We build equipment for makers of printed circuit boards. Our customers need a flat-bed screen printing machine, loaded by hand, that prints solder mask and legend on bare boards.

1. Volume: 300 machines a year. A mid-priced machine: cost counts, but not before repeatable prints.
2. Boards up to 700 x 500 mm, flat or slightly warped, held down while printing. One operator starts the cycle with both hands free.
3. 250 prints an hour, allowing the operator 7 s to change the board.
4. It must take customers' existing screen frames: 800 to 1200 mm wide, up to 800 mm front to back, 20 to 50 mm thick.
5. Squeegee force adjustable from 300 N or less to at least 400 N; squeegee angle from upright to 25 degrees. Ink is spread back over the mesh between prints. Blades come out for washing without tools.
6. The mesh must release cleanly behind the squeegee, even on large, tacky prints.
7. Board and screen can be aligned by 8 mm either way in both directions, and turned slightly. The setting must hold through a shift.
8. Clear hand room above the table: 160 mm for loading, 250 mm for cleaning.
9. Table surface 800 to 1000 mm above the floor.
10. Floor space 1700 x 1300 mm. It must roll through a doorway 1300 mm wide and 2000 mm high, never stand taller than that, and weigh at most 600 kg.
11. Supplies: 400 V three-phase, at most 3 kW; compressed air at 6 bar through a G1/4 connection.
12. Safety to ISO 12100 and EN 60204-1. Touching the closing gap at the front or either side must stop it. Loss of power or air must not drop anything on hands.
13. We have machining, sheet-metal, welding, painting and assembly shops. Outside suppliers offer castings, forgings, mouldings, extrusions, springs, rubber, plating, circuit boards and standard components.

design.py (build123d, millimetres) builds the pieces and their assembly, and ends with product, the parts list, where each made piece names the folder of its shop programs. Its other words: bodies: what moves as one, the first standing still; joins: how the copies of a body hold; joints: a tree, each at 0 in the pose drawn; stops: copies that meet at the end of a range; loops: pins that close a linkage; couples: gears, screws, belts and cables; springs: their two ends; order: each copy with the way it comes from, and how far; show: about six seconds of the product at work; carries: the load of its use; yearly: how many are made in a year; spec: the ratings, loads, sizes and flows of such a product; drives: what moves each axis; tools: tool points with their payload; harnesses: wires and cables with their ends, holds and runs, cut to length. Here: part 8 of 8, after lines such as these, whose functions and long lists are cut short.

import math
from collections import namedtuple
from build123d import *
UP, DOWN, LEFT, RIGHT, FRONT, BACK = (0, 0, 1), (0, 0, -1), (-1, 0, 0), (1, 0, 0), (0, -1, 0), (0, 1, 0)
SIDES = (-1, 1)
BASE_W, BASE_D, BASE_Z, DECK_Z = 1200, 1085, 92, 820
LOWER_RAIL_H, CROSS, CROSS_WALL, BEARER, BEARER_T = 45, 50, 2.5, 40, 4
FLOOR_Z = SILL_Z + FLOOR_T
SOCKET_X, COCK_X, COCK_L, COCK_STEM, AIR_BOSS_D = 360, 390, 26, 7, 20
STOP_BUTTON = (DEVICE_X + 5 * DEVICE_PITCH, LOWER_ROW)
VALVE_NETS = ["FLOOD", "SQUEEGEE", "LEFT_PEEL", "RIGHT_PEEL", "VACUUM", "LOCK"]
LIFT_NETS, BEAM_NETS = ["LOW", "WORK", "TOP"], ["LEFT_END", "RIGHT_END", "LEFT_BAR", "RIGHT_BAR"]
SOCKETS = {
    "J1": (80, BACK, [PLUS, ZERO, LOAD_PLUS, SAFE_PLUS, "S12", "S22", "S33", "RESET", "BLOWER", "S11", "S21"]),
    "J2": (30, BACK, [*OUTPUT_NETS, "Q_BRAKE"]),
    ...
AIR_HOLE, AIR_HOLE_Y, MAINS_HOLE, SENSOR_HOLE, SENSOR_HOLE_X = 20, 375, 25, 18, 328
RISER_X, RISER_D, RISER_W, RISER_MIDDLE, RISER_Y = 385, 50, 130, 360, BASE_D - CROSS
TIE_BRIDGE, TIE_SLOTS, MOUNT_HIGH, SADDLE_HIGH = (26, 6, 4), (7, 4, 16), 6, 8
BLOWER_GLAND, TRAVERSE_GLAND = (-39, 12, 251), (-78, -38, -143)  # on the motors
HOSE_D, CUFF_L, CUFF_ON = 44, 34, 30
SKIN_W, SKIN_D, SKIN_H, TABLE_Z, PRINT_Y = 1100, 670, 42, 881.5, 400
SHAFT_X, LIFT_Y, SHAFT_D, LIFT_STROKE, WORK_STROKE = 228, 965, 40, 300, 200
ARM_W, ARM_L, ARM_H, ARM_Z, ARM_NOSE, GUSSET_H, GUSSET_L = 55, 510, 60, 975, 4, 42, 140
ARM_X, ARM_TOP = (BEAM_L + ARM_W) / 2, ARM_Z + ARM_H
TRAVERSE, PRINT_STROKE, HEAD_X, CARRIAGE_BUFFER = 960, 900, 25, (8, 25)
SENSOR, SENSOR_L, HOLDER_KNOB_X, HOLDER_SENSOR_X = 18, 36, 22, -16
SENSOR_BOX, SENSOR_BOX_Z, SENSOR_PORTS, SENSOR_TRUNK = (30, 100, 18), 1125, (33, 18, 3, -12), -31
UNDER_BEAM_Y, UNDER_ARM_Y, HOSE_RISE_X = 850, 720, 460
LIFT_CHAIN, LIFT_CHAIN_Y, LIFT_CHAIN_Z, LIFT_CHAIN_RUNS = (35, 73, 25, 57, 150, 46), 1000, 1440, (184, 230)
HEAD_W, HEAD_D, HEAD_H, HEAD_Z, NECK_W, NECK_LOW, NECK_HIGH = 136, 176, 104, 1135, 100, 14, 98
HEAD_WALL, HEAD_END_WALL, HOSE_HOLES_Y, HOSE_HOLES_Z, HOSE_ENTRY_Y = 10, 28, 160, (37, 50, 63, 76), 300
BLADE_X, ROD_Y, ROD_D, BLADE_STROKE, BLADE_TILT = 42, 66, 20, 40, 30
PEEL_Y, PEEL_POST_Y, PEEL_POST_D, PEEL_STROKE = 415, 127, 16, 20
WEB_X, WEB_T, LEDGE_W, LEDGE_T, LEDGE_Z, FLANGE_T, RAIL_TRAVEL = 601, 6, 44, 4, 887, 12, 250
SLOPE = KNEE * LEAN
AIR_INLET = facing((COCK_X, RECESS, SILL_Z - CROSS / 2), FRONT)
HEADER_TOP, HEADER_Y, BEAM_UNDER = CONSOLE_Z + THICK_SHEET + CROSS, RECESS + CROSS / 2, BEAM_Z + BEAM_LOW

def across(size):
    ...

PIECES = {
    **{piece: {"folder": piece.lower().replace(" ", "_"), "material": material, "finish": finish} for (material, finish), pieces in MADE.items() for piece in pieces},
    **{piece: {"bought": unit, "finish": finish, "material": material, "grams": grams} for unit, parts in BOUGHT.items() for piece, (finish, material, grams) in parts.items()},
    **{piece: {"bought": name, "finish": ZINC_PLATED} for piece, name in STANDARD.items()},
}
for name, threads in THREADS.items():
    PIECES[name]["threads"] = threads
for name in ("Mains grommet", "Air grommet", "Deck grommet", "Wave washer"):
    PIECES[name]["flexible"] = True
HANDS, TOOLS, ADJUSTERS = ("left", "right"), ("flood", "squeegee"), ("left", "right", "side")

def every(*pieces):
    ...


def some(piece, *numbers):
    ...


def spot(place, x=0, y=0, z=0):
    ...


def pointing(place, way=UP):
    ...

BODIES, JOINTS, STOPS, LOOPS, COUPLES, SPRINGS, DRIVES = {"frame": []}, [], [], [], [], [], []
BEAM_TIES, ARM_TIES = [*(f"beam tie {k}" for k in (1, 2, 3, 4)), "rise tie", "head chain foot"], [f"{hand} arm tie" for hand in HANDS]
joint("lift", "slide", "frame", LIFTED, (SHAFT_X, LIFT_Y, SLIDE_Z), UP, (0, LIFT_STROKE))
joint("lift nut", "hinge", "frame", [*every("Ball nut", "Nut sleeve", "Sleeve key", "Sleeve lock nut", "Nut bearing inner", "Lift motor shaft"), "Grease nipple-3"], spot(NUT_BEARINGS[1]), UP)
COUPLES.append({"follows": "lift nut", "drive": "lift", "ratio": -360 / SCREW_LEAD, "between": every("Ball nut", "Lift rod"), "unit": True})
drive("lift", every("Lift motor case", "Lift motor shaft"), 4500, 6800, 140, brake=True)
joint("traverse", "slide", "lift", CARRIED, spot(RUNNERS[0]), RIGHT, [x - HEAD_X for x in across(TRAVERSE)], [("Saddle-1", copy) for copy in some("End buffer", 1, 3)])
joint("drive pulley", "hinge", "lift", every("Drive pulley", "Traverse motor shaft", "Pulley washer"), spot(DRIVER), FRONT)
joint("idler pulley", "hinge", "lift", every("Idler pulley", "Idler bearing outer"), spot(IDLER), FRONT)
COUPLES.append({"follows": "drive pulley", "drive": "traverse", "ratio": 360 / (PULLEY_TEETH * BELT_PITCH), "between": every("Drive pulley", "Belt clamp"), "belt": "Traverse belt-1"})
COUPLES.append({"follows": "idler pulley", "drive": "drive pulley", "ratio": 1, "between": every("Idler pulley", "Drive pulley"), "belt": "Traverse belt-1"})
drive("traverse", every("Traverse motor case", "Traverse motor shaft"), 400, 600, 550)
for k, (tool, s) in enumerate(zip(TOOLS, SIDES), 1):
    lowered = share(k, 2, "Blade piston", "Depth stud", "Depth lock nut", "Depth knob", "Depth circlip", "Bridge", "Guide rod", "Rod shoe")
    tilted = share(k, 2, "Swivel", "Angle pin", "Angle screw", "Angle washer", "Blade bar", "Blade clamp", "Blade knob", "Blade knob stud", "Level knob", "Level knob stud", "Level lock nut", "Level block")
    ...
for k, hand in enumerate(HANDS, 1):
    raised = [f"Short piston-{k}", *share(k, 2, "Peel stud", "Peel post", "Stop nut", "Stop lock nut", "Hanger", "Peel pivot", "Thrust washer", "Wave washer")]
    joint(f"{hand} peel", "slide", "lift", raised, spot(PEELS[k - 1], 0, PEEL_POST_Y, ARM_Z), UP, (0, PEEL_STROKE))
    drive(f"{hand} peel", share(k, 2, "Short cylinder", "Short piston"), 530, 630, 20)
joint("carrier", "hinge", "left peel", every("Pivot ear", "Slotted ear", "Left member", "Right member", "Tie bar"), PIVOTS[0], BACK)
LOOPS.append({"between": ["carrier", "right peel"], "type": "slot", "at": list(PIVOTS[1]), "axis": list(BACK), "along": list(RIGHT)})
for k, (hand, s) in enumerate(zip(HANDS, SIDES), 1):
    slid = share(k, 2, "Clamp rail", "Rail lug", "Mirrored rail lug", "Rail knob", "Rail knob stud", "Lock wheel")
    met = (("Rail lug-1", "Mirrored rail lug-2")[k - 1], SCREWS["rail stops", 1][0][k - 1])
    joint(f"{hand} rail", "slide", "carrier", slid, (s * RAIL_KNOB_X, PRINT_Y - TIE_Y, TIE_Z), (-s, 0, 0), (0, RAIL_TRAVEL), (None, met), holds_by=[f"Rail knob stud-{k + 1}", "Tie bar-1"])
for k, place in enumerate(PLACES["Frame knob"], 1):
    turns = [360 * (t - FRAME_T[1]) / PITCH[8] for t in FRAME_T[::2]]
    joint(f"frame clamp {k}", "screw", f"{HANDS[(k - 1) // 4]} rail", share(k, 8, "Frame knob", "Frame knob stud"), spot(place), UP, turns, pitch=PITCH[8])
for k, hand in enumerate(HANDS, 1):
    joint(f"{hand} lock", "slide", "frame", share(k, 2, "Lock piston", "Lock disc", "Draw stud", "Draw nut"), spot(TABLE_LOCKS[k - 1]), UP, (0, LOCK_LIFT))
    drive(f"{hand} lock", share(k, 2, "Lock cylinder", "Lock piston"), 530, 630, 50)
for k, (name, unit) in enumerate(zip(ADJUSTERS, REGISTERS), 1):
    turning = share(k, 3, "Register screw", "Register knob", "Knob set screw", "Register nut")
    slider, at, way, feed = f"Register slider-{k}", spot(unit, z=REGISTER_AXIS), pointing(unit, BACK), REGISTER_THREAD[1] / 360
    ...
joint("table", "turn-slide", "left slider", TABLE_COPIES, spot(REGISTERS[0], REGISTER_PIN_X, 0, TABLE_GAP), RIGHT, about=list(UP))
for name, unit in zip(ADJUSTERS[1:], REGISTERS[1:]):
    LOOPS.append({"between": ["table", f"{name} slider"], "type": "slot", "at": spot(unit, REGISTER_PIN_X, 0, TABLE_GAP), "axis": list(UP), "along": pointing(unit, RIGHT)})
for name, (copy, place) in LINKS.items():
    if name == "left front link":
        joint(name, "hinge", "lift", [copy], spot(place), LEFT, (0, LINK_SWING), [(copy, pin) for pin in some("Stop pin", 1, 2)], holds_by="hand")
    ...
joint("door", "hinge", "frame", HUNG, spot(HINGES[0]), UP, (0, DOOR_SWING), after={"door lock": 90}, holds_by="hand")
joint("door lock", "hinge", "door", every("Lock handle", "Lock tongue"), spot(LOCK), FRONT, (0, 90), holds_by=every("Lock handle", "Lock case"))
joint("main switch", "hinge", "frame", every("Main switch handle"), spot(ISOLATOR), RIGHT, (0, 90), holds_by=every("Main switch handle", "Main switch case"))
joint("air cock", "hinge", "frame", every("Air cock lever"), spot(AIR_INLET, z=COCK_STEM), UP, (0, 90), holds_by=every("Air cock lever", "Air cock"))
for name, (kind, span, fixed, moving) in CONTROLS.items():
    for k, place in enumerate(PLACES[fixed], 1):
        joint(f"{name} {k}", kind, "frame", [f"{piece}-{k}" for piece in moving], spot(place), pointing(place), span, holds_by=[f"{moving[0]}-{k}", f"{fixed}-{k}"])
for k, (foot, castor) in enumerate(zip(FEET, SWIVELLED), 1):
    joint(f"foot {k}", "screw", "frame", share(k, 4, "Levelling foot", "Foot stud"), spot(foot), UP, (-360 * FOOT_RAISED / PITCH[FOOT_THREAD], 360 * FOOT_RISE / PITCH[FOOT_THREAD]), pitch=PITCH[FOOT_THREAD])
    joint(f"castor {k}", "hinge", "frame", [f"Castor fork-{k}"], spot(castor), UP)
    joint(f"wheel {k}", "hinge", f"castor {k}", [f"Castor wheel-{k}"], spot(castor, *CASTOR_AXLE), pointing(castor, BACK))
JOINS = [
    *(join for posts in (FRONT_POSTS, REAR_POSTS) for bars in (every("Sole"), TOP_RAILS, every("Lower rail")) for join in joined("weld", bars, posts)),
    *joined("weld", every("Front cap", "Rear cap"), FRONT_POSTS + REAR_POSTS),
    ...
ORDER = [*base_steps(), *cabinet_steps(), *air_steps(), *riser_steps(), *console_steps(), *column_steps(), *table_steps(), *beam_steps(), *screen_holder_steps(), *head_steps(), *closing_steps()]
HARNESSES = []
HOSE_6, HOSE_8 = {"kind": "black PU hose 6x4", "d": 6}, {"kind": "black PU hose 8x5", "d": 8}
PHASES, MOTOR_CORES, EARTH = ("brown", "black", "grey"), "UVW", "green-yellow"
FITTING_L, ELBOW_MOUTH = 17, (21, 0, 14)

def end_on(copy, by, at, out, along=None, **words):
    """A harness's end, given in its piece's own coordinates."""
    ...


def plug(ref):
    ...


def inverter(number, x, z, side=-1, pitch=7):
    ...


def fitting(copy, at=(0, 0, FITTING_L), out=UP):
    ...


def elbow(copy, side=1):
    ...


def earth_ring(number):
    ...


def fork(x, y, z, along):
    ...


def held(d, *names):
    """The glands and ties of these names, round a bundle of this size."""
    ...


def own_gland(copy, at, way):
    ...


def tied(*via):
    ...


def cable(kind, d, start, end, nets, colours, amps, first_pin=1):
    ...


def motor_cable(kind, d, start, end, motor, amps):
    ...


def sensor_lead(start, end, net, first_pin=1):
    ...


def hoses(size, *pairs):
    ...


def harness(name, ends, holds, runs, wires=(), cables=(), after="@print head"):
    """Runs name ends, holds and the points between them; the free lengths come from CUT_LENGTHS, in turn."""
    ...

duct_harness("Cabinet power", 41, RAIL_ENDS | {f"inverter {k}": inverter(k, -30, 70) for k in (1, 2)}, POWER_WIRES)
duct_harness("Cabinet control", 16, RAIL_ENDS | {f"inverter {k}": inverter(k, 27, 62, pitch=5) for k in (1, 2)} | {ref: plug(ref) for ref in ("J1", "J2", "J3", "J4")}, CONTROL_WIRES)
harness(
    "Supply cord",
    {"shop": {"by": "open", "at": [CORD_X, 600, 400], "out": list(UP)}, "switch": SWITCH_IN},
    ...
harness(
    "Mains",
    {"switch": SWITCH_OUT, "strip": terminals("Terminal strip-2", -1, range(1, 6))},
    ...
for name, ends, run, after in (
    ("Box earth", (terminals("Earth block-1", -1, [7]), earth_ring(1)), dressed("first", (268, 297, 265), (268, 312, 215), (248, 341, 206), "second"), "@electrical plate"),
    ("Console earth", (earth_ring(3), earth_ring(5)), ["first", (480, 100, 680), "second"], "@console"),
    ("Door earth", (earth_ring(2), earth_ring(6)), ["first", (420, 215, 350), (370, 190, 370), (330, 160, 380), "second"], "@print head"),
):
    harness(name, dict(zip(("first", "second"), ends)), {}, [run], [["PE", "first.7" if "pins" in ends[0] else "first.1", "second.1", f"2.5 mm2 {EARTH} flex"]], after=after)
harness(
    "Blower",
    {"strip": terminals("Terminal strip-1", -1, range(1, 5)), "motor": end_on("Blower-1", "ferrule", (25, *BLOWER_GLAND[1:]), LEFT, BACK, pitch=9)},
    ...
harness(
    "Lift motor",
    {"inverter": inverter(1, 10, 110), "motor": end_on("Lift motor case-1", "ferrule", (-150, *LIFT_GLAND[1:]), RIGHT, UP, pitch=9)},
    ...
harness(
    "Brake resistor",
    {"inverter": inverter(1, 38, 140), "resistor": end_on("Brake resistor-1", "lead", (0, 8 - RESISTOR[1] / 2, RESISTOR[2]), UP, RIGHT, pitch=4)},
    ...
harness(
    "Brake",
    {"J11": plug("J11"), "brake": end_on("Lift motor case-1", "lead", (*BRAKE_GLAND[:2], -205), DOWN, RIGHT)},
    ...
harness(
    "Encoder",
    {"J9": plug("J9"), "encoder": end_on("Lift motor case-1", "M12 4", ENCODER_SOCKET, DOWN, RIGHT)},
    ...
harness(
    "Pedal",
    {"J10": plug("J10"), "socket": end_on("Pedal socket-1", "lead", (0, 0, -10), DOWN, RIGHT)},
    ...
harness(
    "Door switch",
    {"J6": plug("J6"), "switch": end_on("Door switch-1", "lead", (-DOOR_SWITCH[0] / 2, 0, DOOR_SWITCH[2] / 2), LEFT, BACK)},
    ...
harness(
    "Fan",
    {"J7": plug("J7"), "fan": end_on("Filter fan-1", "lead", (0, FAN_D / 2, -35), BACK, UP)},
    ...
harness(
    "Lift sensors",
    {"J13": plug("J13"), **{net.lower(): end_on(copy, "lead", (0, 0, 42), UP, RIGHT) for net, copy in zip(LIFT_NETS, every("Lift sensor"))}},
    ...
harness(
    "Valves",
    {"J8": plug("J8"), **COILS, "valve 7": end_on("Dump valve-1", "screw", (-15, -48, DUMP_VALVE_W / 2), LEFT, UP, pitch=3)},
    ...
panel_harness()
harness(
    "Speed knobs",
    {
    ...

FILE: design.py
# Air and vacuum

harness(
    "Air inlet",
    {"cock": fitting("Air fitting-1"), "filter": fitting("Air fitting-3")},
    held(8, "air tie 1", "air tie 2", "air tie 3"),
    [["cock", (COCK_X, 325, 105), (COCK_X, AIR_HOLE_Y, FLOOR_Z), (360, 368, 240), "air tie 1", "air tie 2", "air tie 3", (-380, 360, 330), (-428, 372, 480), "filter"]],
    cables=hoses(HOSE_8, ("cock", "filter")),
)
harness("Air feed", {"oiler": fitting("Air fitting-2"), "manifold": fitting("Air fitting-10")}, {}, [["oiler", "manifold"]], cables=hoses(HOSE_8, ("oiler", "manifold")))
harness(
    "Regulator hoses",
    {
        **{name: fitting(f"Air fitting-{k}") for k, name in enumerate(("left out", "right in", "right out", "flood feed", "squeegee feed", "line"), 4)},
        "left in": fitting("Supply tee-1", (0, 0, 40)),
        "tee": fitting("Supply tee-1", (23, 0, FITTING_L), RIGHT),
    },
    held(17, "regulator tie") | held(14, "apron tie 1", "apron tie 2")
    | {"feed fork": fork(-425, 715, 500, UP), "left fork": fork(-470, 125, 716, BACK), "tee fork": fork(-335, 112, 672, RIGHT), "right fork": fork(230, 110, 666, RIGHT)},
    [
        *([name, "feed fork"] for name in ("flood feed", "squeegee feed", "line")),
        ["feed fork", (-460, 650, 660), (-470, 400, 715), "regulator tie", "left fork"],
        ["left fork", (-472, 60, 695), "left in"],
        ["left fork", (-440, 85, 714), (-385, 105, 690), "tee fork"],
        ["tee", (-390, 95, 672), "tee fork"],
        ["left out", (-285, 70, 670), "tee fork"],
        ["tee fork", "apron tie 1", "apron tie 2", "right fork"],
        ["right fork", (285, 70, 668), "right in"],
        ["right fork", (395, 112, 666), (445, 70, 674), "right out"],
    ],
    cables=hoses(HOSE_8, ("line", "left in"), ("tee", "right in"), ("left out", "flood feed"), ("right out", "squeegee feed")),
)
for k, (hand, s) in enumerate(zip(HANDS, SIDES), 1):
    ends = {"regulator": fitting(f"Hose fitting-{k + 14}"), "gauge": fitting(f"Gauge fitting-{k}", (0, 0, 26))}
    harness(f"{hand.title()} gauge hose", ends, {}, [["regulator", (s * 303, 100, 700), "gauge"]], cables=hoses(HOSE_6, ("regulator", "gauge")), after="Hose fitting-16")


def valve_ports(net):
    """The two working ports of a valve, as ends."""
    k = VALVE_NETS.index(net)
    return {f"{net.lower().replace('_', ' ')} {port}": fitting(f"Hose fitting-{2 * k + n}") for n, port in enumerate("AB", 1)}


harness(
    "Lock hoses",
    valve_ports("LOCK") | {f"tee {port}": elbow(copy) for port, copy in zip("AB", every("Air tee"))},
    held(10.2, "lock tie 1") | {"valve fork": fork(-535, 620, 420, UP), "tee fork": fork(-300, 495, 792, BACK)},
    [*([f"lock {port}", "valve fork"] for port in "AB"), ["valve fork", (-495, 570, 730), "lock tie 1", "tee fork"], *(["tee fork", f"tee {port}"] for port in "AB")],
    cables=hoses(HOSE_6, *((f"lock {port}", f"tee {port}") for port in "AB")),
)
harness(
    "Lock link hoses",
    {f"tee {port}": elbow(copy, -1) for port, copy in zip("AB", every("Air tee"))} | {f"elbow {port}": elbow(copy) for port, copy in zip("AB", every("Air elbow"))},
    held(10.2, "lock tie 2") | {f"{end} fork": fork(s * 200, 330, 795, RIGHT) for end, s in zip(("tee", "elbow"), SIDES)},
    [["tee fork", "lock tie 2", "elbow fork"], *([f"{end} fork", f"{end} {port}"] for end in ("tee", "elbow") for port in "AB")],
    cables=hoses(HOSE_6, *((f"tee {port}", f"elbow {port}") for port in "AB")),
)
harness(
    "Suction hose",
    {name: fitting(copy, (0, 0, CUFF_L)) for name, copy in zip(("table", "valve"), every("Hose cuff"))},
    {},
    [["table", (120, 625, 597), (228, 738, 597), "valve"]],
    cables=hoses({"kind": "grey spiral suction hose 38", "d": HOSE_D}, ("table", "valve")),
)

# To the beam and the head


def sensor_port(number):
    return end_on("Sensor box-1", "M8 3", (0, SENSOR_PORTS[number], SENSOR_BOX[2] + 2), UP, RIGHT, keyed="numbered sleeves")


def sensor_tail(copy):
    return end_on(copy, "lead", (-SENSOR_L / 2, 0, SENSOR / 2), LEFT, BACK)


def beam_harness():
    """Motor and sensor cables, an earth wire and the hoses go up the riser and through the lift chain; four hoses go on through the head chain."""
    ports = {"FLOOD": (6, 5), "SQUEEGEE": (8, 7), "LEFT_PEEL": (1, 2), "RIGHT_PEEL": (3, 4)}  # A works; B, live at rest, raises the blades
    served = {net: some("Throttle elbow", *numbers) for net, numbers in ports.items()} | {"VACUUM": some("Hose fitting", 13, 14)}
    ends = {
        "inverter": inverter(2, 10, 110),
        "motor": end_on("Traverse motor case-1", "ferrule", (TRAVERSE_GLAND[0], 22, TRAVERSE_GLAND[2]), FRONT, UP, pitch=9),
        "J12": plug("J12"),
        "box": end_on("Sensor box-1", "M12 8", (0, SENSOR_TRUNK, SENSOR_BOX[2] + 2), UP, RIGHT),
        "deck earth": earth_ring(4),
        "beam earth": earth_ring(7),
    }
    cables = [
        motor_cable("4x1.0 screened chain cable", 7.5, "inverter", "motor", "TRAVERSE", 0.8),
        cable("6x0.25 chain cable", 5.6, "J12", "box", SOCKETS["J12"][2], ("brown", "blue", "white", "green", "yellow", "grey"), 0.1),
    ]
    runs = []
    for net, fittings in served.items():
        for (name, port), copy in zip(valve_ports(net).items(), fittings):
            ends |= {name: port, f"{name} end": fitting(copy) if net == "VACUUM" else elbow(copy)}
            cables += hoses(HOSE_6, (name, f"{name} end"))
            runs.append([name, "valve fork"])
    for k, (net, copy) in enumerate(zip(BEAM_NETS, [*every("Stroke sensor"), "Safety sensor-1"]), 1):
        ends |= {f"port {k}": sensor_port(k - 1), f"sensor {k}": sensor_tail(copy)}
        cables.append(sensor_lead(f"port {k}", f"sensor {k}", net))
        runs.append(["port fork", f"port {k}"])
    under, hose_y = BEAM_UNDER - SADDLE_HIGH, PRINT_Y + HOSE_HOLES_Y
    holds = held(22.8, "hose bridge 1") | held(23.8, "hose bridge 2", "beam riser 1", "beam riser 2", "upright tie", "lift chain foot", "lift chain head")
    holds |= held(5.6, "beam gland", "beam bridge 1", "beam bridge 2") | held(7.5, "traverse gland", "traverse bridge 1", "traverse bridge 2")
    holds |= held(19.1, "beam tie 1") | held(12.5, "beam tie 2", "beam tie 3") | held(11, "beam tie 4", *ARM_TIES)
    holds |= held(14.4, "rise tie", "head chain foot", "head chain head") | held(6, "cylinder tie 3", "cylinder tie 4")
    holds |= {
        "motor gland": own_gland("Traverse motor case-1", TRAVERSE_GLAND, FRONT),
        "valve fork": fork(-550, 830, 320, BACK),
        "sensor fork": fork(-40, 1005, 167, RIGHT),
        "vacuum fork": fork(130, 1005, 167, RIGHT),
        "pilot fork": fork(220, 935, 345, RIGHT),
        "motor fork": fork(RISER_X, 1015, 310, UP),
        "earth fork": fork(RISER_X, 1003, 770, UP),
        "chain fork": fork(674, LIFT_CHAIN_Y, 1145, UP),
        "right fork": fork(668, 935, 1008, BACK),
        "lead fork": fork(600, UNDER_BEAM_Y, under - 10, RIGHT),
        "port fork": fork(640, 955, 1095, UP),
        "rise fork": fork(520, UNDER_BEAM_Y, under - 10, RIGHT),
        "sensor 2 fork": fork(210, UNDER_BEAM_Y, under - 6.5, RIGHT),
        "sensor 1 fork": fork(-290, UNDER_BEAM_Y, under - 6.5, RIGHT),
        "sensor 3 fork": fork(-ARM_X, 695, ARM_Z - 14, BACK),
        **{f"{hand} peel fork": fork(s * 701, 505, 1049, (0, 5, -1)) for hand, s in zip(HANDS, SIDES)},
        "neck fork": fork(HEAD_X + 10, 650, 1190, BACK),
    }
    up_the_arm = [(688, 660, 963), (698, 632, 990), (698, 606, 1022), (699, 572, 1036)]
    runs += [
        tied("valve fork", (-490, 960, 230), "hose bridge 1", "sensor fork"),
        ["J12", "beam gland", "beam bridge 1", "beam bridge 2", (-130, 950, 162), "sensor fork"],
        ["sensor fork", "hose bridge 2", "vacuum fork"],
        ["vacuum fork", (180, 995, 215), (165, 950, 305), "pilot fork"],
        *(["pilot fork", f"vacuum {port} end"] for port in "AB"),
        tied("vacuum fork", (330, 1005, 190), "motor fork"),
        ["inverter", (185, 216, 385), (350, 220, 352), "traverse gland", (450, 440, 290), (478, 490, 185), "traverse bridge 1", "traverse bridge 2", (455, 975, 185), "motor fork"],
        tied("motor fork", "beam riser 1", "beam riser 2", "earth fork"),
        ["deck earth", (435, 1000, 785), (410, 1000, 735), "earth fork"],
        tied("earth fork", (RISER_X, LIFT_CHAIN_Y, DECK_Z), "upright tie", "lift chain foot"),
        {"via": ["lift chain foot", "lift chain head"], "chain": True},
        ["lift chain head", "chain fork"],
        ["chain fork", (682, 972, 1115), (684, 940, 1150), "beam earth"],
        ["chain fork", "box"],
        ["chain fork", (650, 1025, 1040), (575, 1025, 1000), (500, 1012, 1040), "motor gland", "motor"],
        ["chain fork", (672, 992, 1050), "right fork"],
        ["right fork", (655, 870, 1010), "lead fork"],
        ["right fork", (ARM_X, 850, 962), "right arm tie", *up_the_arm, "right peel fork"],
        ["lead fork", (632, 880, 1030), (638, 940, 1052), "port fork"],
        tied("lead fork", "beam tie 1", "rise fork", "beam tie 2", "sensor 2 fork", "beam tie 3", "sensor 1 fork", "beam tie 4"),
        ["sensor 2 fork", (92, 822, 1016), (98, 755, 1024), "sensor 2"],
        ["sensor 1 fork", (-425, 822, 1019), (-428, 757, 1025), "sensor 1"],
        ["beam tie 4", (-635, 840, 970), (-ARM_X, 785, 960), "left arm tie", "sensor 3 fork"],
        ["sensor 3 fork", (-690, 678, 958), (-712, 697, 985), (-712, 695, 1015), "sensor 3"],
        ["sensor 3 fork", *((-x, y, z) for x, y, z in up_the_arm), "left peel fork"],
        *([f"{hand} peel fork", f"{hand} peel {port} end"] for hand in HANDS for port in "AB"),
        tied("rise fork", (470, 875, 1020), (452, 882, 1080), "rise tie", (445, 878, 1265), (395, 842, 1290), "head chain foot"),
        {"via": ["head chain foot", "head chain head"], "chain": True},
        tied("head chain head", (78, 815, 1402), (78, 775, 1352), (42, 715, 1298), (HEAD_X, PRINT_Y + HOSE_ENTRY_Y, 1230), "neck fork"),
    ]
    loops = (  # from the holes in the neck, side by side in one arc
        [(-124, 553, 1230), (-149, 538, 1281), (-143, 512, 1327), (-106, 480, 1349), (-68, 438, 1340), "flood A end"],
        [(-123, 545, 1231), (-147, 530, 1279), (-141, 506, 1322), (-106, 474, 1343), (-72, 448, 1320), (-60, 432, 1275), "flood B end"],
        [(-117, 555, 1236), (-141, 541, 1283), (-135, 515, 1324), (-102, 486, 1343), (-62, 452, 1325), "cylinder tie 4", (80, 441, 1305), "squeegee A end"],
        [(-116, 547, 1237), (-139, 533, 1281), (-133, 508, 1318), (-100, 482, 1333), (-60, 452, 1300), "cylinder tie 3", (25, 437, 1250), (80, 434, 1256), "squeegee B end"],
    )
    runs += [["neck fork", (HEAD_X, hose_y + 20, HEAD_Z + z), (HEAD_X - 45, hose_y, HEAD_Z + z), *loop] for z, loop in zip(HOSE_HOLES_Z, loops)]
    harness("Beam lines", ends, holds, runs, [["PE", "deck earth.1", "beam earth.1", f"2.5 mm2 {EARTH} flex"]], cables)


beam_harness()
harness(
    "Right bar sensor",
    {"port": sensor_port(3), "sensor": sensor_tail("Safety sensor-2")},
    held(3.5, "bar sensor tie"),
    [["port", (682, 940, 1110), (698, 900, 1090), "bar sensor tie", "sensor"]],
    cables=[sensor_lead("port", "sensor", BEAM_NETS[3])],
)

START, END = (x - HEAD_X for x in across(-PRINT_STROKE))
SHOW = [
    {"move": {"lift": WORK_STROKE, "traverse": END}, "seconds": 1},
    {"move": {"flood": BLADE_STROKE}, "seconds": 0.3},
    {"move": {"traverse": START}, "seconds": 1.4},
    {"move": {"flood": 0, "lift": 0}, "seconds": 1},
    {"move": {"squeegee": BLADE_STROKE}, "seconds": 0.3},
    {"move": {"traverse": END, "left peel": 0, "right peel": PEEL_STROKE}, "seconds": 1.6},
    {"move": {"squeegee": 0, "left peel": 0, "right peel": 0, "traverse": 0}, "seconds": 0.8},
]

product = {
    "name": "Vertical-lift screen printer for circuit boards",
    "yearly": 300,
    "pieces": PIECES,
    "bodies": BODIES,
    "joins": JOINS,
    "joints": JOINTS,
    "stops": STOPS,
    "loops": LOOPS,
    "couples": COUPLES,
    "springs": SPRINGS,
    "drives": DRIVES,
    "tools": [
        {"on": "Table skin-1", "at": [0, PRINT_Y, TABLE_Z], "payload_kg": 30},
        {"on": "Tie bar-1", "at": [0, PRINT_Y, LEDGE_Z], "payload_kg": 10},  # screen and ink
    ],
    "carries": [{"on": ["Table skin-1"], "newtons": 760}],  # the heaviest work, and the squeegee on it
    "order": ORDER,
    "harnesses": HARNESSES,
    "show": SHOW,
    "spec": {
        "size": [1490, 1160, 1725],
        "grams": 490000,
        "volts": 400,
        "watts": 2500,
        "mates": [
            ["Air cock-1", "G1/4 port", spot(AIR_INLET, z=COCK_L), list(FRONT)],
            ["Console-1", "22 hole", spot(SLOPE, *STOP_BUTTON), pointing(SLOPE)],
            ["Beam-1", "rail bed 20"],
            ["Head-1", "bush seat LM20"],
            ["Guide rod-1", "rod LM20"],
            ["Bearing housing-1", "housing seat 6208"],
            ["Nut sleeve-1", "shaft seat 6208"],
        ],
        "work": [
            {"drive": "lift", "by": "motor", "out": "lift", "travel": LIFT_STROKE, "newtons": 1450, "rated": 4500},
            {"drive": "traverse", "by": "motor", "out": "traverse", "travel": TRAVERSE, "newtons": 150, "rated": 400},
            {"drive": "squeegee", "by": "fluid", "out": "squeegee", "travel": BLADE_STROKE, "newtons": 400, "rated": 460},
        ],
        "loads": [{"on": "Squeegee holder-1", "newtons": 460, "way": list(UP)}, {"in": "Valve manifold-1", "bar": 6}],
        "flows": [
            {"of": "air", "bar": 6, "in": spot(AIR_INLET, z=COCK_L + 24), "out": spot(AIR_INLET, z=-CROSS - 15), "open": {"air cock": 0}, "shut": {"air cock": 90}, "bore": 5},
        ],
    },
}
